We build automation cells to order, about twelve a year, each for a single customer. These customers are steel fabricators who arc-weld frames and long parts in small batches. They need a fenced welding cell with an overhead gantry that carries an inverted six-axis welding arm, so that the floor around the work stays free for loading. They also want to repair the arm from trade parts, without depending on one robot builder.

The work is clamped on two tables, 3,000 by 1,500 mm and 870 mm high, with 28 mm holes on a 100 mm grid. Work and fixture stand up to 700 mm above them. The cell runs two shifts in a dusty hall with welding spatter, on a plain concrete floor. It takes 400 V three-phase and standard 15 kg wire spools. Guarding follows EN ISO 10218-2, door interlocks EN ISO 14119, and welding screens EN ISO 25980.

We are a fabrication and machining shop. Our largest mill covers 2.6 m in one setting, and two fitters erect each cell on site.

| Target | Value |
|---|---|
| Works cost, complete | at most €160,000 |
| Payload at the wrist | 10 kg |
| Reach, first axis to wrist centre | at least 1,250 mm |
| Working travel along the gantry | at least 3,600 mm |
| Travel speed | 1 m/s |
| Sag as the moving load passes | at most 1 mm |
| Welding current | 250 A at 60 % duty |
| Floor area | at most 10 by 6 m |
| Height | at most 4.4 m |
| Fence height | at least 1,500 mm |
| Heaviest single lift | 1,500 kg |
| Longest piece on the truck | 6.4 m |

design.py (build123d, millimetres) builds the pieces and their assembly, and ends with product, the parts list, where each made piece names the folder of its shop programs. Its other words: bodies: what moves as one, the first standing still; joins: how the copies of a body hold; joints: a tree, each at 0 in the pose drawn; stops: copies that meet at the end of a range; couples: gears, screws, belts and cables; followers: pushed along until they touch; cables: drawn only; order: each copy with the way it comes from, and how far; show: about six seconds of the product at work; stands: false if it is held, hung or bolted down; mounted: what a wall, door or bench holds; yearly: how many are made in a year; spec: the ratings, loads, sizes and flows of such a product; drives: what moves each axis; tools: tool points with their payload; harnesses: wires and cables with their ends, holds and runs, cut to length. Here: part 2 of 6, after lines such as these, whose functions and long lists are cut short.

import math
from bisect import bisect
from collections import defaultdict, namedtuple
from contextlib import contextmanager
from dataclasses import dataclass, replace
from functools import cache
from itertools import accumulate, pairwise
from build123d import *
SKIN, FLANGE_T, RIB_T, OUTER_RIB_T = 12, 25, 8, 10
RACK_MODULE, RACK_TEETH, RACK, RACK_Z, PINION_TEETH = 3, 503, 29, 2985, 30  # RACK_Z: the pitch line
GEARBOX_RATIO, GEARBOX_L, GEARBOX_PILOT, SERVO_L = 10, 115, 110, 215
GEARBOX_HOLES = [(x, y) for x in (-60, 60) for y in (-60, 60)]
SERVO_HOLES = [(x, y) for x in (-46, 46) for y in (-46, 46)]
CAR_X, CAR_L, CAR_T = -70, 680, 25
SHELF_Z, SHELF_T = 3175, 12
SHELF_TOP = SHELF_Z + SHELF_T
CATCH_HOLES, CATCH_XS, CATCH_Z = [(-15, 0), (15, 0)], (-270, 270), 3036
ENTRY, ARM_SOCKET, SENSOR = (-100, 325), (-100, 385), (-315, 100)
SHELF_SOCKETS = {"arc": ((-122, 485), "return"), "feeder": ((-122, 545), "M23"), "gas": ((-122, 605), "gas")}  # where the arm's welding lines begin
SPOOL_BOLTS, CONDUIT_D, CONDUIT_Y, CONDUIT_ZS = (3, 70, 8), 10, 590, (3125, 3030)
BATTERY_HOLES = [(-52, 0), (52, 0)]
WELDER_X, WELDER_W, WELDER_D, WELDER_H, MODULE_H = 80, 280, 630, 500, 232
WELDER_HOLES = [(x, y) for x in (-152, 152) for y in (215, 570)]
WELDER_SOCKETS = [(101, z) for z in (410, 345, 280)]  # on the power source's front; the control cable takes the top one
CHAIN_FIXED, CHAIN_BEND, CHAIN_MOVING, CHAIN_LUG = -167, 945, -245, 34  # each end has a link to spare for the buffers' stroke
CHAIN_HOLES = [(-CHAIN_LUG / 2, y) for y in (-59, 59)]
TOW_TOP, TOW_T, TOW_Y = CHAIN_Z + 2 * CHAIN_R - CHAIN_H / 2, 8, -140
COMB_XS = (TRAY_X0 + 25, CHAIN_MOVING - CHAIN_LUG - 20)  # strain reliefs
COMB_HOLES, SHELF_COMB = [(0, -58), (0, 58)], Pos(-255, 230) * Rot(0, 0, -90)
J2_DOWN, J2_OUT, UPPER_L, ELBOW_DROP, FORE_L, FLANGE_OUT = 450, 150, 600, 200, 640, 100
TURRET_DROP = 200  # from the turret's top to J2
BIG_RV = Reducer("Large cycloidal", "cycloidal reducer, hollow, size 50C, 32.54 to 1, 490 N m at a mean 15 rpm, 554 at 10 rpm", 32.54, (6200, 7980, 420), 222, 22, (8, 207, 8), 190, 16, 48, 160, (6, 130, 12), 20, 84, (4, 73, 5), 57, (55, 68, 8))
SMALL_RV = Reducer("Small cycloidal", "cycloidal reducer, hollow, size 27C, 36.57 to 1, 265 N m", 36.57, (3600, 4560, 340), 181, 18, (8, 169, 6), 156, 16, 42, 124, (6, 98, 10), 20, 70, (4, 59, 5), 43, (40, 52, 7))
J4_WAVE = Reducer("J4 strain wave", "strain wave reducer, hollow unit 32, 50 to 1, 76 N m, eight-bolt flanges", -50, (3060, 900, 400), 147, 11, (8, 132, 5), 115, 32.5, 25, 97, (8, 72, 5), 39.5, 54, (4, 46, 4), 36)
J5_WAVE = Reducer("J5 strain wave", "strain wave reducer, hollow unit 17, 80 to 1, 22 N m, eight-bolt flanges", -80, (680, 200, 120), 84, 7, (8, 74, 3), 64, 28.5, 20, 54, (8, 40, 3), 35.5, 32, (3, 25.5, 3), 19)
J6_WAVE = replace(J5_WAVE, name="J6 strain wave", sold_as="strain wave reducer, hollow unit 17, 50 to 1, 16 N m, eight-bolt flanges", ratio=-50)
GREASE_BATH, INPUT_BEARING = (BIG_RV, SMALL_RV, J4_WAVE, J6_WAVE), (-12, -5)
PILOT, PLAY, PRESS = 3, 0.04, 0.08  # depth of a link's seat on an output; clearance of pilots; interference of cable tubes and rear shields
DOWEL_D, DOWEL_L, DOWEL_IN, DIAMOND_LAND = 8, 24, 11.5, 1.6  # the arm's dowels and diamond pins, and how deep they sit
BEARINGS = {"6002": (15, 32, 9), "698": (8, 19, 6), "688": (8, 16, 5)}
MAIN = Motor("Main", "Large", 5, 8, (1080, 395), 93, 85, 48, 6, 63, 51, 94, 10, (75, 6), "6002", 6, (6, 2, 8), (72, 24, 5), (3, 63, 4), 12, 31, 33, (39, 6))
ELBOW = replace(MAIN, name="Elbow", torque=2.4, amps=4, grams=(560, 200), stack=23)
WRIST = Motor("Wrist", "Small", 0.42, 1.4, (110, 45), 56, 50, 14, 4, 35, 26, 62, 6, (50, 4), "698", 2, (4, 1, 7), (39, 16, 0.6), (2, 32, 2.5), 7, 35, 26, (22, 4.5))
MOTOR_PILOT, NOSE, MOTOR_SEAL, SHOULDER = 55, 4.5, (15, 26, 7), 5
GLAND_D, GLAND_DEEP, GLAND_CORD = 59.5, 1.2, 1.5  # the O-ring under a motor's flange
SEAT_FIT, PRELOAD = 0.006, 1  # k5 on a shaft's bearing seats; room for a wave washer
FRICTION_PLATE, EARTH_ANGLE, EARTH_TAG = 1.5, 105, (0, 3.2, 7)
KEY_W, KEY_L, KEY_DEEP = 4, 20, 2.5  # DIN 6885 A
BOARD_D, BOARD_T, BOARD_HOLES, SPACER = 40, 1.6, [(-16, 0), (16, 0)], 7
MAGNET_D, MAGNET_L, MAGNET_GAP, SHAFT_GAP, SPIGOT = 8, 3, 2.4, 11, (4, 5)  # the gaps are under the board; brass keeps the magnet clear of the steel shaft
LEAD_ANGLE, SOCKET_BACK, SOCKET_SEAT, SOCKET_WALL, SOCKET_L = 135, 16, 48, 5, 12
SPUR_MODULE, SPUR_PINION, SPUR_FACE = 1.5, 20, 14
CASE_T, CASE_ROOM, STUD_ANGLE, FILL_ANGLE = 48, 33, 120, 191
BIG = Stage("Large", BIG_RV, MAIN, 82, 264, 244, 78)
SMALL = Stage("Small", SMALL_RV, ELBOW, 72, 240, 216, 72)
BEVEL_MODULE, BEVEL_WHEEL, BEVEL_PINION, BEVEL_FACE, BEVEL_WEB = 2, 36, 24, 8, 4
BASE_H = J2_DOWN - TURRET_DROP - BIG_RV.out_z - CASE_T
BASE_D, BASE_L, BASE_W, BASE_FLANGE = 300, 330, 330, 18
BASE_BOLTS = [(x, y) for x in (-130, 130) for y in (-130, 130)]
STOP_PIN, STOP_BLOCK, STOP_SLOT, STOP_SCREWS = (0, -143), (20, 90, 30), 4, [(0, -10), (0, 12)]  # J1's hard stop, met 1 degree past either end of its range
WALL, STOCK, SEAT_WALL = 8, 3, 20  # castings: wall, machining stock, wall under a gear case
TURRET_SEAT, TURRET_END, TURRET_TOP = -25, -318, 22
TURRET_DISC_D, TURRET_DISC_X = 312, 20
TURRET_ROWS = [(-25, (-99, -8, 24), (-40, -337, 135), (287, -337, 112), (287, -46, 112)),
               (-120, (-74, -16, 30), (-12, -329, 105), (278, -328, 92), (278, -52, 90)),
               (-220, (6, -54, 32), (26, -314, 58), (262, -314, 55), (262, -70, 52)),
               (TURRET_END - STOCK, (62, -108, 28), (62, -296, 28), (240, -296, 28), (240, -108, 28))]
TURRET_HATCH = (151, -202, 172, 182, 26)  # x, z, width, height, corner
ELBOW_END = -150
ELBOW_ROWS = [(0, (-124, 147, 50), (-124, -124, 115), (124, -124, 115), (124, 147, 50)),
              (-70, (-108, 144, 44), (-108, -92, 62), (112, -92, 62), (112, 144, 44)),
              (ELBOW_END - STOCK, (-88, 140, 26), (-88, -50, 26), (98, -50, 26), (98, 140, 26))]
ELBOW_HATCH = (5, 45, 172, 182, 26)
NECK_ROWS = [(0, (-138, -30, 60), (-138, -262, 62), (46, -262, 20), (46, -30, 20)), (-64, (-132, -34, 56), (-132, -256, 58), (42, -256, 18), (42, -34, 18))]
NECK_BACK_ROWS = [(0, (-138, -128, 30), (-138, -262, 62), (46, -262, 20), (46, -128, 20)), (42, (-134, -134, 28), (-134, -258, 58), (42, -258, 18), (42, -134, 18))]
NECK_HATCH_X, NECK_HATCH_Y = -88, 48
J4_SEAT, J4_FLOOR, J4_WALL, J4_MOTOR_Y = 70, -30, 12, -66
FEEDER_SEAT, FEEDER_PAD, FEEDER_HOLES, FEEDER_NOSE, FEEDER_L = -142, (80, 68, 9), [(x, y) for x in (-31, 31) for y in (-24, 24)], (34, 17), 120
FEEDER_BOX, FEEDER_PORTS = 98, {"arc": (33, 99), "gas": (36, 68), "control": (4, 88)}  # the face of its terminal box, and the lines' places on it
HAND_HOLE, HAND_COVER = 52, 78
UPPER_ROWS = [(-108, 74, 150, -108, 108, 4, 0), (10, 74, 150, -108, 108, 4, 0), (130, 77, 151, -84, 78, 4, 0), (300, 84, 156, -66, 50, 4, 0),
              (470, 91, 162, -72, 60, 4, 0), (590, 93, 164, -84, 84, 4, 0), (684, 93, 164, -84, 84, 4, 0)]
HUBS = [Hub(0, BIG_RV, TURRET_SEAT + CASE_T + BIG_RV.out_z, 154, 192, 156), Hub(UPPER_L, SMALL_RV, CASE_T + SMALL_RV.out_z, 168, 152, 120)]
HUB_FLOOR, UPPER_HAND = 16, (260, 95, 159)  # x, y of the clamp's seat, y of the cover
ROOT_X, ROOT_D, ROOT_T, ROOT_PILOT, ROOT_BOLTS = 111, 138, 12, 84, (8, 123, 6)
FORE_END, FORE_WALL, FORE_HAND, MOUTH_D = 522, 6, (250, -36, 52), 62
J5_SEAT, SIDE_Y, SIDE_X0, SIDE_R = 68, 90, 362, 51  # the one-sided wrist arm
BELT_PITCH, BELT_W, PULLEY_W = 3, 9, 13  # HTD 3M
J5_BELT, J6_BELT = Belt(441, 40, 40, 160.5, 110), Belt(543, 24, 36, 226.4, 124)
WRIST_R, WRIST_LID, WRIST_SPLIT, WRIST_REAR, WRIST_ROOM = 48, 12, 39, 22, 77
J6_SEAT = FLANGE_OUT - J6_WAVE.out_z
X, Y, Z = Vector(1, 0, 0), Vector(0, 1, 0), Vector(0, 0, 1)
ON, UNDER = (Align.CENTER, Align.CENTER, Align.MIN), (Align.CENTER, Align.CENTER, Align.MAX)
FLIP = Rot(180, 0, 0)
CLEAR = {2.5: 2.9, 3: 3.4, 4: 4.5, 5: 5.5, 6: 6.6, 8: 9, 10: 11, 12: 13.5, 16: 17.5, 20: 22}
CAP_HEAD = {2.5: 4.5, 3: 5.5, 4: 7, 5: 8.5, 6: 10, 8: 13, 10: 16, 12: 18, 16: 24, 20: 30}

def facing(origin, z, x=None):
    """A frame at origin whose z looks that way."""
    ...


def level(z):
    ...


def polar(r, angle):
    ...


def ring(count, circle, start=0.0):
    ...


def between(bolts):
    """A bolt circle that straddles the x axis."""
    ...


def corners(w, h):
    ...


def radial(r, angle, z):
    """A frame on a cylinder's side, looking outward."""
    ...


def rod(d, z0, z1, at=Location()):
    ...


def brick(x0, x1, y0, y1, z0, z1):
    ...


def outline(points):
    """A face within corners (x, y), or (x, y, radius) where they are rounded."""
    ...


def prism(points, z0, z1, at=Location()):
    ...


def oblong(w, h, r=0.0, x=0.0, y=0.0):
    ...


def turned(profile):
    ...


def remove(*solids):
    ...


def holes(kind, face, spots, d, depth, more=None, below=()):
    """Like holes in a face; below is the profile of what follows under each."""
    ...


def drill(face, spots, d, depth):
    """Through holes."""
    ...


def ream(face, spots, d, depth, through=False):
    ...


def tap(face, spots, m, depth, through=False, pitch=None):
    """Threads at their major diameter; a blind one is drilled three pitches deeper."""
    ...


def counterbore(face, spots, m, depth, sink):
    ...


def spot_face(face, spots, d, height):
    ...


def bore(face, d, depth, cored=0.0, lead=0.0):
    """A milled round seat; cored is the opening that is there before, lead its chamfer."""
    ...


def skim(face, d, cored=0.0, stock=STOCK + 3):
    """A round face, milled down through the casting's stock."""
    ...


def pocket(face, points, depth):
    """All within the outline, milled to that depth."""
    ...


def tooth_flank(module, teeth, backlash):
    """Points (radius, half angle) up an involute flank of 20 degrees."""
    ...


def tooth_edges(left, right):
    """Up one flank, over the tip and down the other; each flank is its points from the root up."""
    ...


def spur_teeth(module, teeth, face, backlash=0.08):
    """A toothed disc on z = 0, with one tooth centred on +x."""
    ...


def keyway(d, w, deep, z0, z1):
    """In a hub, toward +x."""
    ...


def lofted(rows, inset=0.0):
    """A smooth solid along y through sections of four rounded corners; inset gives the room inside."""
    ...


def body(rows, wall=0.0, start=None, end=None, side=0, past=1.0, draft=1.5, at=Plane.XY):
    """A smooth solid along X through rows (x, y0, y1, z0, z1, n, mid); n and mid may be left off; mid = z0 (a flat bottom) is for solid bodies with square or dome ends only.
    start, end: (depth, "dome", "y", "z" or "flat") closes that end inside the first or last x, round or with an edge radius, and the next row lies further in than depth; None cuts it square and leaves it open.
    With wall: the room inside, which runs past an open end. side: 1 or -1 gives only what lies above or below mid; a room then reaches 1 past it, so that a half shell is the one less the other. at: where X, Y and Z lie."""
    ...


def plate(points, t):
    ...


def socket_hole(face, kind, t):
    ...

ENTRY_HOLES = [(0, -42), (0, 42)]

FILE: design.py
def make_shelf():
    with BuildPart() as shelf:
        add(plate([(-CAR_L / 2, -165, 10), (-140, -165, 10), (-140, -10, 10), (255, -10, 10), (255, 640, 10), (-CAR_L / 2, 640, 10)], SHELF_T))
        top = level(SHELF_T)
        tap(top * Pos(WELDER_X, 0), WELDER_HOLES, 8, SHELF_T, through=True)
        socket_hole(top * Pos(*ARM_SOCKET) * Rot(0, 0, 90), "hood", SHELF_T)
        for spot, kind in SHELF_SOCKETS.values():
            socket_hole(top * Pos(*spot), kind, SHELF_T)
        tap(top * SHELF_COMB, COMB_HOLES, 6, SHELF_T, through=True)
        tap(top, [SENSOR], 18, SHELF_T, through=True, pitch=1)
    return shelf.part


def make_tow_post():
    h = TOW_TOP - TOW_T - SHELF_TOP
    return plate([(-285, 0), (-155, 0), (-110, h), (-285, h)], SKIN)


def make_tow_plate():
    """y from the tray's middle."""
    edge = CHAIN_MOVING - CAR_X + 8  # the last link bends down past it
    with BuildPart() as tow:
        add(plate([(-262, -72, 8), (edge, -72, 8), (edge, 72, 8), (-106, 72, 8), (-102, 160, 8), (-295, 160, 8)], TOW_T))
        tap(Pos(CHAIN_MOVING - CAR_X, 0, TOW_T), CHAIN_HOLES, 6, TOW_T, through=True)
        tap(Pos(COMB_XS[1] - CAR_X, 0, TOW_T), COMB_HOLES, 6, TOW_T, through=True)
    return tow.part


def make_drop_catch():
    """It stands over the rack's pad and takes the carriage if a block fails"""
    with BuildPart() as catch:
        Box(60, 20, 62, align=UNDER)
        tap(Location(), CATCH_HOLES, 10, 19)
    return catch.part


GEARBOX_SHAFT, GEARBOX_KEY = 32, (10, 8, 32)
PINION_HUB, PINION_FACE, PINION_SEAT = 16, 27, CAR_T - 3  # PINION_SEAT: from the gearbox's flange to its shaft's shoulder


def make_gearbox_housing():
    """z = 0 seats on the carriage; the shaft points down."""
    with BuildPart() as housing:
        add(plate(oblong(142, 142, 10), 12))
        add([rod(GEARBOX_PILOT, -12, 0), rod(115, 12, GEARBOX_L - 25), prism(oblong(112, 112, 10), GEARBOX_L - 25, GEARBOX_L)])
        remove(rod(40.1, -12, 20), rod(80.2, 20, 60.2), rod(44.1, 60, 100), rod(38, 99, GEARBOX_L))
        drill(level(12), GEARBOX_HOLES, 10, 12)
        tap(level(GEARBOX_L), SERVO_HOLES, 8, 18)
    return housing.part


def make_gearbox_output():
    tip = -PINION_SEAT - PINION_HUB - PINION_FACE
    w, h, length = GEARBOX_KEY
    with BuildPart() as shaft:
        add(turned([(0, tip), (GEARBOX_SHAFT - 0.02, tip, 1), (GEARBOX_SHAFT - 0.02, -PINION_SEAT), (40, -PINION_SEAT), (40, 20.1), (80, 20.1), (80, 60.1), (0, 60.1)]))
        add(brick(GEARBOX_SHAFT / 2 - 5, GEARBOX_SHAFT / 2 - 5 + h, 0.01 - w / 2, w / 2 - 0.01, tip + 4, tip + 4 + length))  # its key
    return shaft.part


def make_gearbox_input():
    """Its sun wheel's hub, keyed for the motor's shaft."""
    with BuildPart() as hub:
        add(turned([(0, 60.3), (44, 60.3), (44, 99.9), (36, 99.9), (36, GEARBOX_L - 2), (24, GEARBOX_L - 2, 0.5), (24, 68), (0, 68)]))
        remove(brick(0, 15.3, -4, 4, 68, GEARBOX_L))
    return hub.part


def make_travel_pinion():
    top = PINION_FACE + PINION_HUB
    with BuildPart() as pinion:
        add([spur_teeth(RACK_MODULE, PINION_TEETH, PINION_FACE, 0.15), gear_hub(TRAVEL_PINION)])
        remove(gear_bore(TRAVEL_PINION[5:] + TRAVEL_PINION[:1]))
        keyway(GEARBOX_SHAFT, GEARBOX_KEY[0], 3.3, 0, top)
        tap(radial(28, 90, top - PINION_HUB / 2), [(0, 0)], 8, 13, through=True)
    return pinion.part


def gear_blank(module, teeth, face, hub_d, hub_l, bore_d):
    tip = module * (teeth + 2)
    return [(bore_d, 0, 0.5), (tip, 0), (tip, face), (hub_d, face), (hub_d, face + hub_l, 0.5), (bore_d, face + hub_l, 0.5)]


def gear_hub(blank):
    return turned([(0, blank[3][1]), *blank[3:5], (0, blank[4][1])])


def gear_bore(steps):
    """What a bore takes out of a gear: its corners from the top down, chamfered at both mouths."""
    (d1, z1, c1), *middle, (d0, z0, c0) = steps
    return turned([(0, z1), (d1 + 2 * c1, z1), (d1, z1 - c1), *middle, (d0, z0 + c0), (d0 + 2 * c0, z0), (0, z0)])


TRAVEL_PINION = gear_blank(RACK_MODULE, PINION_TEETH, PINION_FACE, 56, PINION_HUB, GEARBOX_SHAFT)


def make_travel_motor():
    with BuildPart() as motor:
        add(plate(oblong(112, 112, 10), 12))
        add(prism([(*p, 4) for p in ring(8, 120, 22.5)], 12, SERVO_L - 40))
        add(turned([(0, SERVO_L - 40), (92, SERVO_L - 40), (88, SERVO_L, 6), (0, SERVO_L)]))  # encoder cap
        add(rod(27, 50, 72, facing((0, 0, SERVO_L - 60), -X)))  # M23 hybrid socket
        remove(rod(24.1, 0, 30), rod(62, 29.9, 130.1))
        drill(level(12), SERVO_HOLES, CLEAR[8], 12)
    return motor.part


def make_travel_rotor():
    with BuildPart() as rotor:
        add(turned([(0, -45), (23.98, -45, 1), (23.98, 30), (60, 30), (60, 130), (0, 130)]))
        add(brick(8, 15, -3.99, 3.99, -41, -5))  # its key
    return rotor.part


def make_welder_module():
    """The process module under the power source; the origin is the middle of its lower front edge."""
    w = WELDER_W / 2
    with BuildPart() as module:
        add(prism(oblong(WELDER_W, WELDER_D - 20, 22, 0, WELDER_D / 2), 0, MODULE_H - 14))
        add([brick(s * (w - 30) - 18, s * (w - 30) + 18, 30, WELDER_D - 30, MODULE_H - 14, MODULE_H) for s in (-1, 1)])  # skids
        add([brick(-w - 24, w + 24, y - 20, y + 20, 0, 4) for y in {y for _, y in WELDER_HOLES}])
        remove(*[brick(-95, 10, 5, 16, z, z + 9) for z in range(50, 190, 20)])  # louvres
        add([rod(38, -12, 8, facing((65, 0, z), -Y)) for z in (75, 160)])  # output studs
        drill(level(4), WELDER_HOLES, CLEAR[8], 4)
    return module.part


def make_power_source():
    w = WELDER_W / 2
    with BuildPart() as case:
        add(prism(oblong(WELDER_W, WELDER_D - 20, 22, 0, WELDER_D / 2), 0, WELDER_H - 30))
        remove(brick(-100, 80, 5, 22, 290, 430), *[brick(-100, 80, 5, 16, z, z + 9) for z in range(130, 270, 20)])  # control recess, louvres
        remove(*[brick(s * w - 4, s * w + 4, 440, 550, z, z + 7) for s in (-1, 1) for z in range(300, 410, 14)])  # side vents
        add([rod(34, -24, -4, facing((x, 0, 335), -Y)) for x in (-50, 50)] + [rod(40, -12, 6, facing((x, 0, 65), -Y)) for x in (-60, 60)])  # knobs, output studs
        add([rod(26, -12, 0, facing((x, 0, z), -Y)) for x, z in WELDER_SOCKETS])
        remove(*[brick(s * w - 1.5, s * w + 1.5, y - 1.5, y + 1.5, 0, WELDER_H) for s in (-1, 1) for y in (50, WELDER_D - 50)])  # seams between the wrap and the end panels
    return case.part


def make_welder_handles():
    """The corner guards and the two carrying bars on the power source."""
    w, z = WELDER_W / 2, WELDER_H - 30
    with BuildPart() as handles:
        for y in (55, WELDER_D - 55):
            add(prism(oblong(WELDER_W + 8, 110, 24, 0, y), z - 28, WELDER_H))
        chamfer(handles.edges().group_by(Axis.Z)[-1], 10)
        add([rod(24, 60, WELDER_D - 60, facing((s * (w - 16), 0, z + 15), Y)) for s in (-1, 1)])
        remove(prism(oblong(WELDER_W, WELDER_D - 20, 22, 0, WELDER_D / 2), 0, z))
    return handles.part


def make_spool_hub():
    """A steel flange and spindle; drum and nut turn on it together with the spool."""
    with BuildPart() as hub:
        add(turned([(0, 0), (90, 0), (90, 12), (50, 12), (50, 115), (16, 115), (16, 133), (0, 133)]))
        tap(FLIP, ring(*SPOOL_BOLTS[:2]), 8, 12, through=True)
    return hub.part


def make_wire_spool():
    return revolved([(50.5, 0), (300, 0), (300, 4), (270, 4), (270, 99), (300, 99), (300, 103), (50.5, 103)])  # EN ISO 544 S300


def make_spool_nut():
    return revolved([(16, 0), (84, 0), (84, 6), (40, 8), (40, 18, 2), (16, 18)])


def make_battery_box():
    with BuildPart() as box:
        add([plate(oblong(84, 64, 6), 40), plate(oblong(120, 24, 6), 4)])
        drill(level(4), BATTERY_HOLES, CLEAR[6], 4)
    return box.part


def make_cable_entry():
    with BuildPart() as entry:
        add(plate(oblong(66, 102, 10), 18))
        drill(level(18), [(0, 0)], BUNDLES["base"], 18)
        drill(level(18), ENTRY_HOLES, CLEAR[6], 18)
    return entry.part


def make_limit_sensor():
    return revolved([(0, -SHELF_T - 6), (18, -SHELF_T - 6), (18, 0), (26, 0), (26, 4), (18, 4), (18, 30), (12, 32), (12, 42), (0, 42)])


# ---------------------------------------------------------------- servo motors
def housing_profile(m):
    d, outer, width = BEARINGS[m.bearing]
    corner, end, seat = round(1.3 * m.square), m.shield_z + m.shield[0], m.stator + PLAY
    seal_d, seal_l = MOTOR_SEAL[1:]
    front = [(outer - 8, seal_l - NOSE), (seal_d, seal_l - NOSE), (seal_d, -NOSE, 0.5), (MOTOR_PILOT - 2 * PLAY, -NOSE, 0.5), (MOTOR_PILOT - 2 * PLAY, 0)] if m.frame == "Large" else [(outer - 4, 0, 0.3)]
    return [*front, (corner, 0, 0.5), (corner, m.flange, 0.5), (m.od, m.flange), (m.od, end, 0.3), (m.stator + 1, end, 0.5), (m.stator + 1, m.shield_z - 1), (seat, m.shield_z - 2),
            (seat, m.stack_z), (m.stator - 2, m.stack_z), (m.stator - 2, m.lip + width), (outer, m.lip + width, 0.5), (outer, m.lip), (front[0][0], m.lip)]


def motor_housing(m):
    with BuildPart() as housing:
        add(turned(housing_profile(m)))
        for turn in range(0, 360, 90):  # the flange's four flats
            pocket(Rot(0, 0, turn) * FLIP, oblong(m.square / 4, m.square + 20, 0, m.square * 5 / 8), m.flange + 0.5)
        drill(FLIP, corners(m.bolts[0], m.bolts[0]), CLEAR[m.bolts[1]] + (m is WRIST), m.flange)  # a wrist motor slides to tension its belt
    return housing.part


def make_main_motor_housing():
    return motor_housing(MAIN)


def make_elbow_motor_housing():
    return motor_housing(ELBOW)


def make_wrist_motor_housing():
    return motor_housing(WRIST)


def shaft_profile(m):
    size, _, width = BEARINGS[m.bearing]
    d, end, rear, collar, hub = size + SEAT_FIT, m.end_d - 0.02, m.board_z - SHAFT_GAP, size + 3, m.hub - PLAY
    return [(0, -m.tip), (end, -m.tip, 0.5), (end, -SHOULDER if m.frame == "Large" else -0.5), (d, -SHOULDER if m.frame == "Large" else -0.5, 0.3), (d, m.lip + width), (collar, m.lip + width), (collar, m.stack_z - 4),
            (m.hub + 3, m.stack_z - 4, 0.3), (m.hub + 3, m.stack_z - 2), (hub, m.stack_z - 2), (hub, m.stack_z + m.stack + 2, 0.5), (collar, m.stack_z + m.stack + 2), (collar, m.shield_z),
            (d, m.shield_z), (d, m.shield_z + width + 1, 0.3), (end, m.shield_z + width + 1), (end, rear, 0.3), (0, rear)]


def flat(d, z0, z1):
    """A flat 0.6 deep on a shaft's +x side."""
    pocket(facing((d / 2, 0, (z0 + z1) / 2), X), oblong(d + 8, z1 - z0), 0.6)


KEY_Z = -SHOULDER - 13


def motor_shaft(m):
    with BuildPart() as shaft:
        add(turned(shaft_profile(m)))
        holes("sink", level(m.board_z - SHAFT_GAP), [(0, 0)], SPIGOT[0], SPIGOT[1] + 0.5)  # seat of the magnet's holder
        flat(m.end_d, m.brake_z - 0.5, m.board_z - SHAFT_GAP + 4)  # drives the brake's disc
        if m.frame == "Large":
            pocket(facing((m.end_d / 2, 0, KEY_Z), X), oblong(KEY_W, KEY_L, 1.99), KEY_DEEP)
        else:
            flat(m.end_d, -m.tip - 3, -1.5)
    return shaft.part


def make_main_motor_shaft():
    return motor_shaft(MAIN)


def make_elbow_motor_shaft():
    return motor_shaft(ELBOW)


def make_wrist_motor_shaft():
    return motor_shaft(WRIST)


MAGNET_SEAT = SHAFT_GAP - MAGNET_GAP - MAGNET_L
MAGNET_HOLDER = [(0, -SPIGOT[1]), (SPIGOT[0] - PLAY, -SPIGOT[1], 0.3), (SPIGOT[0] - PLAY, 0), (10, 0, 0.3), (10, MAGNET_SEAT + 2, 0.3), (0, MAGNET_SEAT + 2)]


def make_magnet_holder():
    with BuildPart() as holder:
        add(turned(MAGNET_HOLDER))
        bore(level(MAGNET_SEAT + 2), MAGNET_D + 0.1, 2)
    return holder.part


def shield_profile(m):
    _, outer, width = BEARINGS[m.bearing]
    a, b, c = accumulate(m.shield)
    spigot = m.stator + 1 + PRESS
    return [(outer, 0, 0.5), (spigot, 0, 0.5), (spigot, a), (m.od, a), (m.od, b), (m.cap_bore - 0.3, b), (m.cap_bore - 0.3, c, 0.5), (outer - 5, c, 0.3), (outer - 5, width + PRELOAD), (outer, width + PRELOAD)]


def earth_place(m):
    """Beside the brake, on the rear shield's face."""
    return Rot(0, 0, EARTH_ANGLE) * Pos((m.brake[0] + m.cap_bore) / 4, 0)


def rear_shield(m):
    top = sum(m.shield)
    with BuildPart() as shield:
        add(turned(shield_profile(m)))
        tap(level(top), ring(*m.brake_bolts[:2], 90), m.brake_bolts[2], 2.5 * m.brake_bolts[2])
        tap(level(top) * earth_place(m), [(0, 0)], 2.5, 5)
        drill(level(top), [polar(m.lead[0], LEAD_ANGLE)], m.lead[1], top)
        for angle in (0, 180):
            tap(radial(m.cap_bore / 2, angle, top - m.shield[2] / 2), [(0, 0)], 3, 6)
    return shield.part


def make_large_rear_shield():
    return rear_shield(MAIN)


def make_small_rear_shield():
    return rear_shield(WRIST)


def motor_cap(m):
    with BuildPart() as cap:
        Cylinder(m.od / 2, m.cap_l, align=ON)
        fillet(cap.edges().sort_by(Axis.Z)[-1], 3)
        if m.frame == "Large":
            socket = radial(SOCKET_SEAT, 0, m.cap_l - SOCKET_BACK)
            add(rod(25, -8, 0, socket))
            remove(turned([(0, 0), (m.cap_bore, 0), (m.cap_bore, m.cap_l - 3, 1), (0, m.cap_l - 3)]) - rod(22.5, -SOCKET_WALL, 0, socket))
            remove(rod(m.od - 30, m.cap_l - 1, m.cap_l))  # the rating plate's recess
            remove(rod(16.4, -SOCKET_WALL, 0, socket))  # for an M16 x 1.5 socket
        else:
            remove(turned([(0, 0), (m.cap_bore, 0), (m.cap_bore, m.cap_l - 2, 1), (0, m.cap_l - 2)]))
            remove(prism(oblong(22.4, 10.4), m.cap_l - 2, m.cap_l))  # Micro-Fit panel cut-out
        remove(*[rod(CLEAR[3], -4, 1, radial(m.od / 2, angle, m.shield[2] / 2)) for angle in (0, 180)])
    return cap.part


def make_large_motor_cap():
    return motor_cap(MAIN)


def make_small_motor_cap():
    return motor_cap(WRIST)


def make_stator(m):
    inner, outer, w = m.air + 2.6, m.stator - 3.2, m.winding
    with BuildPart() as stator:
        add(turned([(m.air, 0), (inner, 0), (inner, -w, 1), (outer, -w, 1), (outer, 0), (m.stator, 0), (m.stator, m.stack), (outer, m.stack), (outer, m.stack + w, 0.5), (inner, m.stack + w, 1), (inner, m.stack), (m.air, m.stack)]))
        remove(*[prism(oblong(2.4, 1.2, 0, m.air / 2), 0, m.stack, Rot(0, 0, a)) for a in range(0, 360, 20)])  # slot mouths
    return stator.part


def make_rotor(m):
    with BuildPart() as rotor:
        add(rod(m.air - 1.2, -2, m.stack + 2) - rod(m.hub, -2, m.stack + 2))
        remove(*[prism(oblong(4, 0.5, 0, m.air / 2), -2, m.stack + 2, Rot(0, 0, a)) for a in range(0, 360, 30)])  # between the magnets
    return rotor.part


def brake_disc_d(m):
    return m.brake_bolts[1] - 2 * m.brake_bolts[2] - 1


def make_brake_body(m):
    d, length, _ = m.brake
    with BuildPart() as brake:
        add(turned([(m.end_d + 7, 0), (d, 0), (d, length, 0.4), (m.end_d + 7, length)]))
        remove(rod(brake_disc_d(m) + 1, FRICTION_PLATE, FRICTION_PLATE + 4.2))
        counterbore(level(length), ring(*m.brake_bolts[:2], 90), m.brake_bolts[2], length, length / 4)
        tap(level(length), BOARD_HOLES, 2.5, 9)
    return brake.part


def d_bore(d, z0, z1):
    return rod(d, z0, z1) - brick(d / 2 - 0.57, d, -d, d, z0, z1)


def make_brake_disc(m):
    with BuildPart() as disc:
        add([rod(brake_disc_d(m), FRICTION_PLATE + 0.1, FRICTION_PLATE + 4.1), rod(m.end_d + 6, 1, 12)])
        remove(d_bore(m.end_d, 0, 12))
    return disc.part


def make_encoder_board():
    with BuildPart() as board:
        Cylinder(BOARD_D / 2, BOARD_T, align=ON)
        drill(level(BOARD_T), BOARD_HOLES, 2.7, BOARD_T)
    return board.part


def make_large_motor_socket():
    return revolved([(0, -8), (16, -8), (16, 0), (23, 0), (23, 3), (18, 3), (18, SOCKET_L, 0.5), (0, SOCKET_L)])


def make_small_motor_socket():
    with BuildPart() as socket:
        add([prism(oblong(22, 10), -5, 0), prism(oblong(26, 13), 0, 3)])
        add(prism([(-11.6, -2.1), (-11, -4.5), (11, -4.5), (11.6, -2.1)], -3, 3, facing((0, 0, 0), -Y)))  # latching ears
    return socket.part


def make_earth_screw():
    _, y, high = EARTH_TAG
    with BuildPart() as screw:
        add([rod(2.5, -4, 0), rod(5.5, 0, 1), rod(CAP_HEAD[2.5], 1, 3.5), brick(-1.2, 1.2, 0, y, 0.5, 1), brick(-1.2, 1.2, y - 0.25, y + 0.25, 0.5, high)])
        remove(prism(ring(6, 2.25), 2, 3.5))
    return screw.part


def make_key():
    return plate(oblong(KEY_W - 0.02, KEY_L - 0.1, 1.98), KEY_W)


# ---------------------------------------------------------------- reducers and gears
def raceway(d, z, deep):
    """A vee groove in a diameter, from below."""
    return [(d, z - deep), (d - 2 * deep, z), (d, z + deep)]


def make_reducer_housing(r):
    (z0, z1), wide = INPUT_BEARING, r.in_d + 12
    with BuildPart() as housing:
        add(turned([(r.in_d + 2, -r.depth), (r.body - PLAY, -r.depth, 0.8), (r.body - PLAY, 0), (r.od, 0), (r.od, r.flange, 0.5), (r.body, r.flange), (r.body, r.top, 0.5),
                    (r.out_d + 2, r.top), (r.out_d + 2, r.top - 4), (r.out_d + 5, r.top - 4), (r.out_d + 5, -4), (r.in_d + 2, -4), (r.in_d + 2, z1), (wide, z1), (wide, z0), (r.in_d + 2, z0)]))
        drill(level(r.flange), between(r.bolts), CLEAR[r.bolts[2]], r.flange)
        if r in GREASE_BATH:  # O-ring groove
            remove(rod(r.body, -9.8, -7) - rod(r.body - 3, -9.8, -7))
    return housing.part


def make_output_bearing(r):
    """The sealed outer ring with its rollers, which run in the output's own raceway."""
    return revolved([(r.out_d + 5, r.top - 4), (r.out_d + 5, -4), (r.out_d - 4, -4), *raceway(r.out_d - 4, r.top / 2 - 4, 3), (r.out_d - 4, r.top - 4)])


def make_input_bearing(r):
    z0, z1 = INPUT_BEARING
    return revolved([(r.in_d + 12, z1), (r.in_d + 12, z0), (r.in_d + PLAY, z0), *raceway(r.in_d + PLAY, (z0 + z1) / 2, 1.5), (r.in_d + PLAY, z1)])


def make_reducer_output(r):
    race = r.out_d - 4.06
    with BuildPart() as output:
        add(turned([(r.bore, -3.9), (race, -3.9), *raceway(race, r.top / 2 - 4, 3), (race, r.top - 3.5), (r.out_d - PLAY, r.top - 3.5), (r.out_d - PLAY, r.out_z, 0.5), (r.bore, r.out_z)]))
        tap(level(r.out_z), ring(*r.out_bolts[:2]), r.out_bolts[2], 2 * r.out_bolts[2] + 2)
        if r.seal:
            remove(rod(r.seal[1], r.out_z - r.seal[2] - 4, r.out_z))
            ream(level(r.out_z), ring(2, r.out_bolts[1], 90), DOWEL_D, 12)
    return output.part


def make_reducer_input(r):
    with BuildPart() as shaft:
        add(turned([(r.bore, -r.in_z), (r.in_d - 0.02, -r.in_z, 0.5), *raceway(r.in_d - 0.02, sum(INPUT_BEARING) / 2, 1.5), (r.in_d - 0.02, -4), (r.bore, -4)]))
        tap(level(-r.in_z) * FLIP, ring(*r.in_bolts[:2]), r.in_bolts[2], 2 * r.in_bolts[2] + 2)
    return shaft.part


def case_profile(s):
    tube = s.reducer.seal[0]
    return [(tube, -CASE_T, 0.5), (s.od, -CASE_T, 1), (s.od, 0, 2), (s.reducer.body, 0, 1), (s.reducer.body, -CASE_ROOM), (tube, -CASE_ROOM, 0.5)]


CASE_BACK = level(-CASE_T) * FLIP


def mirrored(spots):
    """The same places, seen from the other side."""
    return [(x, -y) for x, y in spots]


def grease_ports(s):
    """Inlet and outlet."""
    return [radial(s.od / 2 - 1, FILL_ANGLE - turn, -25) for turn in (0, 180)]


def motor_seat(face, depth):
    bore(face, GLAND_D, GLAND_DEEP)
    bore(face * level(-GLAND_DEEP), MOTOR_PILOT, depth - GLAND_DEEP, lead=0.3)


def gear_case(s):
    r = s.reducer
    with BuildPart() as case:
        add(turned(case_profile(s)))
        tap(Location(), between(r.bolts), r.bolts[2], 2.5 * r.bolts[2])
        drill(Location(), s.screws, CLEAR[8], CASE_T)
        motor = CASE_BACK * Pos(s.offset, 0)
        motor_seat(motor, NOSE + 1)
        bore(motor * level(-NOSE - 1), 36, CASE_ROOM - NOSE - 1)  # the pinion's way in
        tap(motor, corners(s.motor.bolts[0], s.motor.bolts[0]), 6, 10)
        tap(CASE_BACK, [polar(s.stud, STUD_ANGLE)], 6, 10)
        ream(CASE_BACK, mirrored(s.dowels), DOWEL_D, 12)
        for port in grease_ports(s):
            spot_face(port, [(0, 0)], 15, 1)
            tap(port, [(0, 0)], 8, 12)
            drill(port, [(0, 0)], 5, (s.od - r.body) / 2)
    return case.part


def make_large_gear_case():
    return gear_case(BIG)


STOP_SEAT = radial(BIG.od / 2 - STOP_SLOT, 0, -CASE_T / 2)


def make_base_gear_case():
    with BuildPart() as case:
        add(gear_case(BIG))
        pocket(STOP_SEAT * level(STOP_SLOT), oblong(STOP_BLOCK[0] + 0.1, CASE_T + 30), STOP_SLOT)
        tap(STOP_SEAT, STOP_SCREWS, 10, 22)
    return case.part


def make_stop_block():
    w, length, t = STOP_BLOCK
    with BuildPart() as block:
        add(plate(oblong(w, length, 0, 0, (length - CASE_T) / 2 + 1), t))
        counterbore(level(t), STOP_SCREWS, 10, t, 10)
    return block.part


def make_small_gear_case():
    return gear_case(SMALL)


def wheel_profile(s):
    tip, inner, r = SPUR_MODULE * (s.teeth + 2), s.reducer.seal[0] + 6, s.reducer
    return [(inner, 0, 0.3), (tip, 0), (tip, SPUR_FACE), (r.in_d, SPUR_FACE, 0.5), (r.in_d, SPUR_FACE - PILOT), (inner, SPUR_FACE - PILOT)]


def centre_gear(s):
    with BuildPart() as gear:
        add(spur_teeth(SPUR_MODULE, s.teeth, SPUR_FACE))
        remove(gear_bore(wheel_profile(s)[3:] + wheel_profile(s)[:1]))
        counterbore(FLIP, ring(*s.reducer.in_bolts[:2]), 5, SPUR_FACE - PILOT, 6)
    return gear.part


def make_large_centre_gear():
    return centre_gear(BIG)


def make_small_centre_gear():
    return centre_gear(SMALL)


PINION_L, PINION_HUB_D = MAIN.tip - SHOULDER, 24
MOTOR_PINION = gear_blank(SPUR_MODULE, SPUR_PINION, SPUR_FACE, PINION_HUB_D, PINION_L - SPUR_FACE, MAIN.end_d)


def make_motor_pinion():
    with BuildPart() as pinion:
        add([spur_teeth(SPUR_MODULE, SPUR_PINION, SPUR_FACE), gear_hub(MOTOR_PINION)])
        remove(gear_bore(MOTOR_PINION[5:] + MOTOR_PINION[:1]))
        keyway(MAIN.end_d, KEY_W, 1.8, 0, PINION_L)
        tap(radial(PINION_HUB_D / 2, 90, PINION_L - 6), [(0, 0)], 5, 7, through=True)
    return pinion.part


def tube_profile(d, foot, length):
    """A cable tube: its foot is pressed into the wall below z = 0, and a lip seal runs on its far end."""
    return [(d - 4, -foot, 1), (d + PRESS, -foot, 0.5), (d + PRESS, 0), (d + 4, 0), (d + 4, 1.5), (d, 1.5), (d, length, 0.7), (d - 4, length, 1)]


J4_SEAL = (32, 42, 7)
LARGE_TUBE, SMALL_TUBE = (tube_profile(r.seal[0], CASE_T - CASE_ROOM, CASE_ROOM + r.out_z - 1) for r in (BIG_RV, SMALL_RV))
J4_TUBE = tube_profile(J4_SEAL[0], J4_WALL, ROOT_X + PILOT + 3 - J4_FLOOR)


def make_large_cable_tube():
    return revolved(LARGE_TUBE)


def make_small_cable_tube():
    return revolved(SMALL_TUBE)


def make_j4_cable_tube():
    return revolved(J4_TUBE)


def bevel_gear(teeth, mate, back):
    """A zerol bevel gear with its apex at the origin; back is its profile behind the rim."""
    cone, m = math.atan2(teeth, mate), BEVEL_MODULE
    reach = m * math.hypot(teeth, mate) / 2
    small, virtual = 1 - BEVEL_FACE / reach, teeth / math.cos(cone)
    spot = lambda up, across: Vector(reach * math.sin(cone) + up * math.cos(cone), across, reach * math.cos(cone) - up * math.sin(cone))
    flank = [(x - m * virtual / 2, y) for x, y in (polar(*p) for p in tooth_flank(m, virtual, 0.12))]
    flank[0] = (flank[0][0] - 0.4, flank[0][1])
    ends = [[[spot(up, side * across) * f for up, across in flank] for side in (-1, 1)] for f in (0.998, small + 0.002)]
    tooth = Solid.make_loft([Wire([*tooth_edges(left, right), Edge.make_line(right[0], left[0])]) for left, right in ends], ruled=True)
    root = spot(-1.25 * m, 0)
    blank = turned([(0, root.Z * small), (2 * root.X * small, root.Z * small), (2 * root.X, root.Z), (2 * root.X, back[0][1]), *back])
    return blank, [Rot(0, 0, k * 360 / teeth) * tooth for k in range(teeth)]

def input_bevel(teeth, mate, r, seat, recessed=False):
    """A bevel gear that is screwed to a strain wave unit's hollow input."""
    face = seat - r.in_z
    blank, cogs = bevel_gear(teeth, mate, [(r.in_d, face + PILOT), (r.in_d, face), (0, face)])
    with BuildPart() as gear:
        add(blank)
        remove(rod(r.bore, 0, face))
        if recessed:
            remove(rod(r.in_bolts[1], 0, face - BEVEL_WEB))  # the counterbores open into it
        counterbore(FLIP, ring(*r.in_bolts[:2]), r.in_bolts[2], face, face - BEVEL_WEB)
        add(cogs)
    return gear.part


def make_j4_bevel_wheel():
    return input_bevel(BEVEL_WHEEL, BEVEL_PINION, J4_WAVE, J4_SEAT)


def make_j6_bevel_pinion():
    return input_bevel(BEVEL_PINION, BEVEL_WHEEL, J6_WAVE, J6_SEAT, recessed=True)


def make_j4_bevel_pinion():
    end = -J4_MOTOR_Y - SHOULDER
    blank, cogs = bevel_gear(BEVEL_PINION, BEVEL_WHEEL, [(PINION_HUB_D, 42), (PINION_HUB_D, end), (0, end)])
    with BuildPart() as gear:
        add(blank)
        remove(rod(ELBOW.end_d, 0, end))
        keyway(ELBOW.end_d, KEY_W, 1.8, 0, end)
        tap(radial(PINION_HUB_D / 2, 90, end - 6), [(0, 0)], 5, 7, through=True)
        add(cogs)
    return gear.part


CROSS_D, CROSS_END = 8 + SEAT_FIT, 7  # the cross shaft's bearing seats, and both its ends
HUB_SCREWS = {0: (6, 0.6), 90: (5, 0.01)}  # set screws by their angle: length, and the tip's depth in the shaft's round (one bears on the flat)


def make_j6_bevel_wheel():
    blank, cogs = bevel_gear(BEVEL_WHEEL, BEVEL_PINION, [(18, 28), (18, 36), (0, 36)])
    with BuildPart() as gear:
        add(blank)
        remove(rod(CROSS_END, 0, 36))
        for angle in HUB_SCREWS:
            tap(radial(9, angle, 32), [(0, 0)], 3, 6.5, through=True)
        add(cogs)
    return gear.part


CROSS_BEARINGS = (WRIST_SPLIT + 4, J5_BELT.y - PULLEY_W / 2)
CROSS_TIP, CROSS_SEAT = J6_BELT.y + PULLEY_W / 2 + 6, J6_BELT.y - PULLEY_W / 2
CROSS_SHAFT = [(0, 22), (CROSS_END - 0.02, 22, 0.4), (CROSS_END - 0.02, 36), (CROSS_D, 36, 0.2), (CROSS_D, CROSS_BEARINGS[0] + 5), (10, CROSS_BEARINGS[0] + 5), (10, CROSS_BEARINGS[1]), (CROSS_D, CROSS_BEARINGS[1]),
               (CROSS_D, CROSS_SEAT, 0.2), (CROSS_END - 0.02, CROSS_SEAT), (CROSS_END - 0.02, CROSS_TIP, 0.4), (0, CROSS_TIP)]


def make_cross_shaft():
    with BuildPart() as shaft:
        add(turned(CROSS_SHAFT))
        flat(CROSS_END, 19, 35)
        flat(CROSS_END, CROSS_TIP - 10, CROSS_TIP + 3)
    return shaft.part


def pitch_radius(teeth):
    return teeth * BELT_PITCH / (2 * math.pi)


def pulley_rim(teeth):
    """HTD 3M teeth between two flanges, centred on z = 0."""
    r, w = pitch_radius(teeth) - 0.38, PULLEY_W / 2
    with BuildPart() as rim:
        add(turned([(0, -w), (2 * r + 5, -w), (2 * r + 5, 1.2 - w), (2 * r, 1.2 - w), (2 * r, w - 1.2), (2 * r + 5, w - 1.2), (2 * r + 5, w), (0, w)]))
        remove(*[prism([(r + 0.3, -1.1), (r + 0.3, 1.1), (r - 1.2, 0.6), (r - 1.2, -0.6)], 1.2 - w, w - 1.2, Rot(0, 0, k * 360 / teeth)) for k in range(teeth)])
    return rim.part


def make_pulley(teeth):
    with BuildPart() as pulley:
        add([pulley_rim(teeth), rod(18, 0, PULLEY_W / 2 + 6)])
        remove(rod(CROSS_END, -PULLEY_W, PULLEY_W))
        for angle in HUB_SCREWS:
            tap(radial(9, angle, PULLEY_W / 2 + 3), [(0, 0)], 3, 6.5, through=True)
    return pulley.part


def make_j5_input_pulley():
    """It also carries the cross shaft's outer bearing."""
    w = PULLEY_W / 2
    with BuildPart() as pulley:
        add([pulley_rim(J5_BELT.driven), rod(38, -w - 2, -w) - rod(J5_WAVE.in_d, -w - 2, -w)])
        remove(rod(16, -w, 5 + PRELOAD - w), rod(13, -w, w))
        counterbore(level(w), ring(*J5_WAVE.in_bolts[:2]), 3, PULLEY_W, 9)
    return pulley.part


def make_belt(belt):
    """Round the driven pulley at the origin and the motor's at -x; its teeth lie in the pulleys' grooves"""
    with BuildPart() as loop:
        for grow, mode in ((0.8, Mode.ADD), (-0.36, Mode.SUBTRACT)):
            a, b = pitch_radius(belt.driven) + grow, pitch_radius(belt.driver) + grow
            u, v = polar(1, 90 + math.degrees(math.asin((a - b) / belt.centres)))
            with BuildSketch():
                with BuildLine():
                    ThreePointArc((a * u, a * v), (a, 0), (a * u, -a * v))
                    Line((a * u, -a * v), (b * u - belt.centres, -b * v))
                    ThreePointArc((b * u - belt.centres, -b * v), (-b - belt.centres, 0), (b * u - belt.centres, b * v))
                    Line((b * u - belt.centres, b * v), (a * u, a * v))
                make_face()
            extrude(amount=BELT_W / 2, both=True, mode=mode)
    return loop.part


# ---------------------------------------------------------------- castings
# Each casting is its outside, with machining stock, less its cores; a core is a room and the prints that carry it.
def keyhole(s, face, z0, z1):
    """The cored opening under a gear case, for motor and cables; it narrows toward z1."""
    def rim(grow):
        r, w, far = s.circle / 2 - 22 + grow, s.motor.square / 2 + 3 + grow, s.offset + s.motor.square / 2 + 2 + grow
        return outline([(far, -w, 14), (far, w, 14), (math.sqrt(r * r - w * w), w, 5), *[(*polar(r / math.cos(math.pi / 8), a), 0.7 * r) for a in (67.5, 112.5, 157.5, 202.5, 247.5, 292.5)], (math.sqrt(r * r - w * w), -w, 5)]).outer_wire()
    return face * Solid.make_loft([level(z0) * rim(abs(z1 - z0) / 40), level(z1) * rim(0)], ruled=True)


def case_seat(s, face, stock=STOCK + 3):
    """The face, threads and dowel holes that take a gear case."""
    skim(face, s.od + 3, s.circle - 60, stock)
    tap(face, s.screws, 8, 19)
    ream(face, s.dowels, DOWEL_D, 14)


def output_seat(r, face, floor, cored=0.0):
    """The pilot, cable hole, screw holes and pin hole that take a reducer's output; face is the pilot's mouth."""
    bore(face, r.out_d, PILOT, cored, 0.5)
    bore(face * level(-PILOT), r.bore + 3, floor + STOCK + 1, cored, 1)
    drill(face * level(-PILOT), ring(*r.out_bolts[:2]), CLEAR[r.out_bolts[2]], floor)
    ream(face * level(STOCK + 3), [polar(r.out_bolts[1] / 2, 90)], DOWEL_D, floor + PILOT + STOCK + 7, through=True)


def lid_screws(d):
    return ring(3 if d < 100 else 6, d - 14, 90)


def hatch_screws(hatch):
    return corners(hatch[2] - 32, hatch[3] - 32)


def hatch_face(hatch, y):
    return facing((hatch[0], y, hatch[1]), -Y)


def hatch_print(hatch, y):
    w, h = hatch[2] - 44, hatch[3] - 34
    return hatch_face(hatch, y) * Solid.make_loft([(level(z) * outline(oblong(w - less, h - less, 30))).outer_wire() for z, less in ((-20, 0), (35, 3))], ruled=True)


def hatch_seat(hatch, y):
    pocket(hatch_face(hatch, y) * level(STOCK), oblong(hatch[2] + 40, hatch[3] + 40, 20), STOCK)
    tap(hatch_face(hatch, y), hatch_screws(hatch), 4, 9)


def roof(d, z0, z1):
    """A slab whose faces lean off y = 0, so that what is cut from it draws along y."""
    r, lean = d / 2 + 1, d / 70
    return prism([(-r, z0), (0, z0 - lean), (r, z0), (r, z1), (0, z1 + lean), (-r, z1)], -r, r, facing((0, 0, 0), X))


def boss(d, z0, z1, at):
    """A round pad that draws across its axis."""
    return at * (rod(d, z0 - 5, z1 + 5) & roof(d, z0, z1))


def peg(d, z0, z1, at):
    """A round pad or print that draws along its axis, narrowing toward z1."""
    return at * turned([(0, z0), (d + abs(z1 - z0) / 18, z0), (d, z1), (0, z1)])


BASE_DOWELS = [(-150, 92), (150, -92)]
J1_FACE = facing((0, 0, -BASE_H), -Z, Y)  # its x points to the motor


@cache
def base_outside():
    with BuildPart() as base:
        loft([level(z) * outline(oblong(BASE_L - less, BASE_W - less, 34)) for z, less in ((STOCK, 0), (-BASE_FLANGE - 1, 1.5))], ruled=True)
        add(turned([(0, -BASE_H - STOCK), (BASE_D, -BASE_H - STOCK, 6), (BASE_D + 8, -BASE_FLANGE - 6), (BASE_D + 20, -BASE_FLANGE), (0, -BASE_FLANGE)]))
        for turn, reach in zip(range(0, 360, 90), (BASE_L / 2, BASE_W / 2) * 2):  # ribs
            loft([Rot(0, 0, turn) * level(z) * outline([(140, -w), (x, -w, 4), (x, w, 4), (140, w)]) for z, x, w in ((-BASE_FLANGE, reach - 2, 9), (8 - BASE_H, BASE_D / 2 + 8, 6))], ruled=True)
    return base.part


BASE_MOUTH = BASE_D + 8 - 2 * WALL


def base_prints():
    return [turned([(0, STOCK), (BASE_MOUTH, STOCK), (BASE_MOUTH - 4, 35), (0, 35)]), keyhole(BIG, J1_FACE, -SEAT_WALL - 1, 35)]


@cache
def base_core():
    floor = SEAT_WALL - BASE_H
    return turned([(0, floor), (BASE_D - 2 * WALL, floor, 6), (BASE_MOUTH, STOCK), (0, STOCK)]).fuse(*base_prints())


def make_arm_base():
    with BuildPart() as base:
        add(base_outside())
        remove(base_core())
        pocket(level(STOCK), oblong(BASE_L + 24, BASE_W + 24, 20), STOCK)
        drill(Location(), BASE_BOLTS, CLEAR[16], BASE_FLANGE)
        ream(level(STOCK), BASE_DOWELS, DOWEL_D, BASE_FLANGE + STOCK + 1, through=True)
        skim(J1_FACE, BASE_D + 6, BIG.od - 20, STOCK)
        case_seat(BIG, J1_FACE, STOCK)
        spot_face(level(1 - BASE_FLANGE) * FLIP, BASE_BOLTS, 30, 3)
    return base.part


J2_FACE = facing((J2_OUT, TURRET_SEAT, -TURRET_DROP), Y, Z)
CHUTE_ROWS = [(TURRET_SEAT, (-47, -6, 8), (-47, -134, 42), (47, -134, 42), (47, -6, 8)), (42, (-32, -8, 8), (-32, -64, 24), (32, -64, 24), (32, -8, 8))]  # round the cables under J1
EYE_FACE = facing((TURRET_DISC_X, TURRET_SEAT + TURRET_DISC_D / 2 - 2, -10), Y)  # the wire conduit's guide
BELLY_HOLE, BELLY_PLUG_D, BELLY_PLUGS = 25, 24.7, {"Rear belly plug": (240, -190), "Front belly plug": (300, -285)}  # angle from J1, and height of the inner end


def turret_shoulder(inset=0.0):
    """The wall that carries the body up to the disc."""
    plan = [(inset - 64, TURRET_SEAT), (inset - 12, inset - 172, 30), (80, inset - 166, 50), (150 - inset, -108, 70), (170 - inset, TURRET_SEAT)]
    return prism(plan, -75 - inset, -10)


@cache
def turret_outside():
    r, top = TURRET_DISC_D / 2, PILOT + STOCK
    with BuildPart() as turret:
        add(rod(TURRET_DISC_D, -40, 20, Pos(TURRET_DISC_X, TURRET_SEAT)))
        add(prism([(-r - 1, top - 0.5), (-r - 1, -TURRET_TOP), (0, -TURRET_TOP - 3.5), (r + 1, -TURRET_TOP), (r + 1, top - 0.5), (0, top + 2.8)], -2 * r, 2 * r, facing((0, TURRET_SEAT, 0), X)), mode=Mode.INTERSECT)
        add([lofted(TURRET_ROWS), turret_shoulder(), lofted(CHUTE_ROWS), peg(BIG.od + 2, 0, STOCK, J2_FACE)])
    return turret.part


def turret_prints():
    return [keyhole(BIG, J2_FACE, -SEAT_WALL - 2, 30), hatch_print(TURRET_HATCH, TURRET_END)]


@cache
def turret_core():
    with BuildPart() as core:
        add([lofted(TURRET_ROWS, WALL + 1), turret_shoulder(WALL + 1)])
        add(brick(-200, 400, TURRET_END + 14, TURRET_SEAT - SEAT_WALL, -400, -TURRET_TOP - 2), mode=Mode.INTERSECT)
        add(lofted([(TURRET_SEAT - 30, (-38, -24.5, 8), (-38, -156, 34), (38, -156, 34), (38, -24.5, 8)), (32, (-25, -24.5, 8), (-25, -58, 18), (25, -58, 18), (25, -24.5, 8))]))
        add(turret_prints())
    return core.part


def make_turret():
    with BuildPart() as turret:
        add(turret_outside())
        remove(turret_core())
        skim(Pos(TURRET_DISC_X, TURRET_SEAT, PILOT), TURRET_DISC_D + 6)
        output_seat(BIG_RV, level(PILOT), TURRET_TOP)
        under = level(-TURRET_TOP) * FLIP
        for spot in ring(*BIG_RV.out_bolts[:2]):  # two screws are reached through the belly, whose holes are then plugged
            spot_face(under, [spot], BELLY_HOLE, 315 if spot[1] > 1 else 8)
        tap(level(PILOT), [STOP_PIN], 16, TURRET_TOP + 2 + PILOT, through=True)
        spot_face(EYE_FACE, [(0, 0)], 13, 2)
        tap(EYE_FACE, [(0, 0)], 6, 10)
        case_seat(BIG, J2_FACE, STOCK)
        hatch_seat(TURRET_HATCH, TURRET_END)
    return turret.part


def make_belly_plug(angle, top):
    """Set in with silicone sealant; its outer end follows the belly."""
    with BuildPart() as plug:
        add(Pos(*polar(BIG_RV.out_bolts[1] / 2, angle)) * turned([(0, -340), (BELLY_PLUG_D, -340), (BELLY_PLUG_D, top, 1), (0, top)]))
        add(lofted(TURRET_ROWS), mode=Mode.INTERSECT)
    return plug.part


def across(x, y=0.0, z=0.0, side=1):
    """A frame on a link's flank, looking along +y or -y."""
    return facing((x, y, z), Y * side)


UPPER_ENDS = dict(start=(108, "y"), end=(84, "y"))


def upper_arm_pads():
    x, seat, lid = UPPER_HAND
    pads = [boss(HAND_COVER, lid - 15, lid + STOCK, across(x)), boss(24, seat - 9, seat + STOCK, across(x))]
    for hub in HUBS:
        pads += [boss(hub.d, hub.seat - PILOT - STOCK, hub.seat + HUB_FLOOR + 1, across(hub.x)), boss(hub.d, hub.lid - 18, hub.lid + STOCK, across(hub.x))]
    return pads


def upper_arm_prints():
    x, _, lid = UPPER_HAND
    return [rod(HAND_HOLE, lid - 25, lid + 35, across(x)), *[rod(hub.opening - 2 * STOCK, hub.lid - 30, hub.lid + 40, across(hub.x)) for hub in HUBS],
            *[rod(hub.reducer.bore - 5, hub.seat - 40, hub.seat + 30, across(hub.x)) for hub in HUBS]]


@cache
def upper_arm_outside():
    return body(UPPER_ROWS, **UPPER_ENDS).fuse(*upper_arm_pads())


@cache
def upper_arm_core():
    return body(UPPER_ROWS, WALL, **UPPER_ENDS).cut(*upper_arm_pads()).fuse(*upper_arm_prints())


def lid_seat(face, d, cored):
    skim(face, d + 6, cored)
    tap(face, lid_screws(d), 4, 9)


def clamp_seat(face):
    spot_face(face, [(0, 0)], 26, STOCK + 1)
    tap(face * level(-13) * FLIP, [(0, 0)], 6, 13, through=True)


def plug_seat(face, wall):
    spot_face(face, [(0, 0)], 15, 2)
    tap(face, [(0, 0)], 8, wall, through=True)


def make_upper_arm():
    with BuildPart() as arm:
        add(upper_arm_outside())
        remove(upper_arm_core())
        for hub in HUBS:
            r, mouth, lid = hub.reducer, across(hub.x, hub.seat - PILOT, side=-1), across(hub.x, hub.lid)
            skim(mouth, hub.d + 6, r.bore - 5)
            output_seat(r, mouth, HUB_FLOOR, r.bore - 5)
            drill(mouth * level(STOCK + 3), ring(2, r.out_bolts[1], 30), CLEAR[6], HUB_FLOOR + PILOT + STOCK + 8)  # they hold the casting on the mill
            lid_seat(lid, hub.d, hub.opening - 2 * STOCK)
            bore(lid, hub.opening, 22, hub.opening - 2 * STOCK, 0.5)
            spot_face(across(hub.x, hub.seat + HUB_FLOOR), ring(*r.out_bolts[:2]), WASHERS[r.out_bolts[2]][1] + 1, 4)
        x, seat, lid = UPPER_HAND
        lid_seat(across(x, lid), HAND_COVER, HAND_HOLE)
        clamp_seat(across(x, seat))
    return arm.part


J3_FACE = facing((0, 0, 0), Y, Z)
J4_AXIS = facing((0, 0, -ELBOW_DROP), X)
J4_MOTOR_FACE = facing((0, J4_MOTOR_Y, -ELBOW_DROP), -Y, Z)
NECK_FACE = across(NECK_HATCH_X, NECK_HATCH_Y, -ELBOW_DROP)
J4_LEAD_HOLE, J4_LEAD_D = across(-92, NECK_ROWS[1][0], -165, -1), 30
FEEDER_FACE, SUPPLY_HOLE = facing((FEEDER_SEAT, 0, -ELBOW_DROP), -X, -Y), facing((-130.5, -38, -106), -X)
J4_PORTS = [across(x, 63, -ELBOW_DROP) for x in (-18, 24)]  # grease inlet and outlet
GEAR_ROOM = 96


@cache
def elbow_outside():
    with BuildPart() as elbow:
        add([lofted(ELBOW_ROWS), lofted(NECK_ROWS), lofted(NECK_BACK_ROWS)])
        add(J4_AXIS * (turned([(0, -52), (100, -50), (130, -34), (130, 42), (150, 52), (150, 80), (0, 80)]) & Rot(0, 0, 90) * roof(150, -60, J4_SEAT + STOCK)))
        add(J4_MOTOR_FACE * Solid.make_loft([(level(z) * outline(oblong(w, w, 12))).outer_wire() for z, w in ((-30, 99), (STOCK, 97))], ruled=True))
        add([peg(SMALL.od + 2, 0, STOCK, J3_FACE), peg(HAND_COVER, -14, STOCK, NECK_FACE)])
        add(Pos(8, 0, -ELBOW_DROP) * turned([(0, -90), (52, -89), (84, -56), (0, -56)]))  # equipment pad
        add(prism(oblong(*FEEDER_PAD), -24, STOCK, FEEDER_FACE) & FEEDER_FACE * Rot(0, 0, 90) * roof(FEEDER_PAD[0], -30, STOCK - 1.2))  # the feeder's pad
    return elbow.part


def elbow_prints():
    return [keyhole(SMALL, J3_FACE, -SEAT_WALL - 2, 30), hatch_print(ELBOW_HATCH, ELBOW_END), peg(HAND_HOLE - 2, -25, 30, NECK_FACE)]


def gear_room_core():
    return J4_AXIS * turned([(0, J4_FLOOR + STOCK), (GEAR_ROOM - 2 * STOCK, J4_FLOOR + STOCK, 3), (GEAR_ROOM - 2 * STOCK, J4_SEAT + 90), (0, J4_SEAT + 92)])


@cache
def elbow_core():
    with BuildPart() as core:
        add(lofted(ELBOW_ROWS, FORE_WALL))
        add(brick(-200, 200, ELBOW_END + 14, -SEAT_WALL, -200, 200), mode=Mode.INTERSECT)
        wall = J4_FLOOR - J4_WALL
        add(prism([(-124, -44, 48), (-124, -248, 50), (wall, -248, 10), (wall, -128, 10), (20, -128, 10), (20, -44, 10)], SEAT_WALL + 0.5, 56, across(0, side=-1)))  # the cables' way down to J4
        add(prism([(-125, -140, 22), (-125, -249, 50), (wall, -249, 10), (wall, -140, 10)], -33, 30, across(0, side=-1)))
        add(prism([(-24, -92), (-24, -168), (-8, -168), (-8, -128, 40)], -122, -60, facing((0, 0, 0), X)))  # eases the edge that the cables turn round
        add(elbow_prints())
    return core.part


def make_elbow_housing():
    r, seat = J4_WAVE, J4_AXIS * level(J4_SEAT)
    with BuildPart() as elbow:
        add(elbow_outside())
        remove(elbow_core(), gear_room_core())
        case_seat(SMALL, J3_FACE, STOCK)
        lid_seat(NECK_FACE, HAND_COVER, HAND_HOLE - 4)
        hatch_seat(ELBOW_HATCH, ELBOW_END)
        pocket(J4_MOTOR_FACE * level(10), oblong(100, 100, 12), 10)
        motor_seat(J4_MOTOR_FACE, 30)
        tap(J4_MOTOR_FACE, corners(ELBOW.bolts[0], ELBOW.bolts[0]), 6, 11)
        spot_face(J4_LEAD_HOLE * level(-WALL), [(0, 0)], J4_LEAD_D, WALL)
        pocket(FEEDER_FACE * level(STOCK), oblong(FEEDER_PAD[0] + 12, FEEDER_PAD[1] + 12, 12), STOCK)
        bore(FEEDER_FACE, FEEDER_NOSE[0], FEEDER_NOSE[1] + 5, lead=0.5)
        tap(FEEDER_FACE, FEEDER_HOLES, 6, 12)
        bore(SUPPLY_HOLE * level(7), J4_LEAD_D + 16, 7)
        bore(SUPPLY_HOLE, J4_LEAD_D, WALL + 2)
        for port in J4_PORTS:
            plug_seat(port, 19)
        cored = GEAR_ROOM - 2 * STOCK
        skim(seat, 154, cored)
        bore(seat, r.body, r.depth + 1, cored, 0.5)
        bore(seat * level(-r.depth - 1), GEAR_ROOM, J4_SEAT - J4_FLOOR - r.depth - 1)
        bore(J4_AXIS * level(J4_FLOOR), J4_SEAL[0], J4_WALL + 1)
        tap(seat, between(r.bolts), r.bolts[2], 11)
    return elbow.part


def make_wire_feeder():
    """The wire runs along -z; the nose takes the torch cable."""
    with BuildPart() as feeder:
        add([plate(oblong(*FEEDER_PAD), 8), rod(FEEDER_NOSE[0] - 0.2, -FEEDER_NOSE[1], 0)])  # insulating flange and nose
        add([prism(oblong(46, 96, 6, 0, 4), 8, FEEDER_L - 10), rod(18, 0, FEEDER_L)])  # roll box and the conduit's coupling
        add(rod(62, 10, 76, facing((0, 62, 60), -X)))  # motor
        add(prism(oblong(72, 72, 6, 14, 80), FEEDER_BOX, FEEDER_L))  # terminal box with the gas valve
        drill(level(8), FEEDER_HOLES, CLEAR[6], 8)
        drill(level(FEEDER_L), [(0, 0)], 2, FEEDER_L + FEEDER_NOSE[1])
    return feeder.part


FORE_AXIS = facing((0, 0, 0), X)
ROOT_PLATE = [(J4_WAVE.bore, 0), (J4_WAVE.out_d, 0), (J4_WAVE.out_d, -PILOT, 0.5), (ROOT_D, -PILOT, 1), (ROOT_D, 16, 0.5), (ROOT_PILOT - 2 * PLAY, 16), (ROOT_PILOT - 2 * PLAY, 16 + PILOT, 0.5),
              (J4_SEAL[1], 16 + PILOT, 0.5), (J4_SEAL[1], 16 + PILOT - J4_SEAL[2]), (J4_WAVE.bore, 16 + PILOT - J4_SEAL[2])]


def make_forearm_root():
    with BuildPart() as root:
        add(turned(ROOT_PLATE))
        counterbore(level(16 + PILOT), ring(*J4_WAVE.out_bolts[:2]), 5, 16 + PILOT, 8)
        tap(level(16), between(ROOT_BOLTS), 6, 16 + PILOT, through=True)
    return root.part


def side_outline(grow=0.0):
    """The wrist arm, seen along J5."""
    r = SIDE_R + grow
    return [(x, z, r - 0.1) for x, z in ((SIDE_X0 - grow, -r), (FORE_L + r, -r), (FORE_L + r, r), (SIDE_X0 - grow, r))]
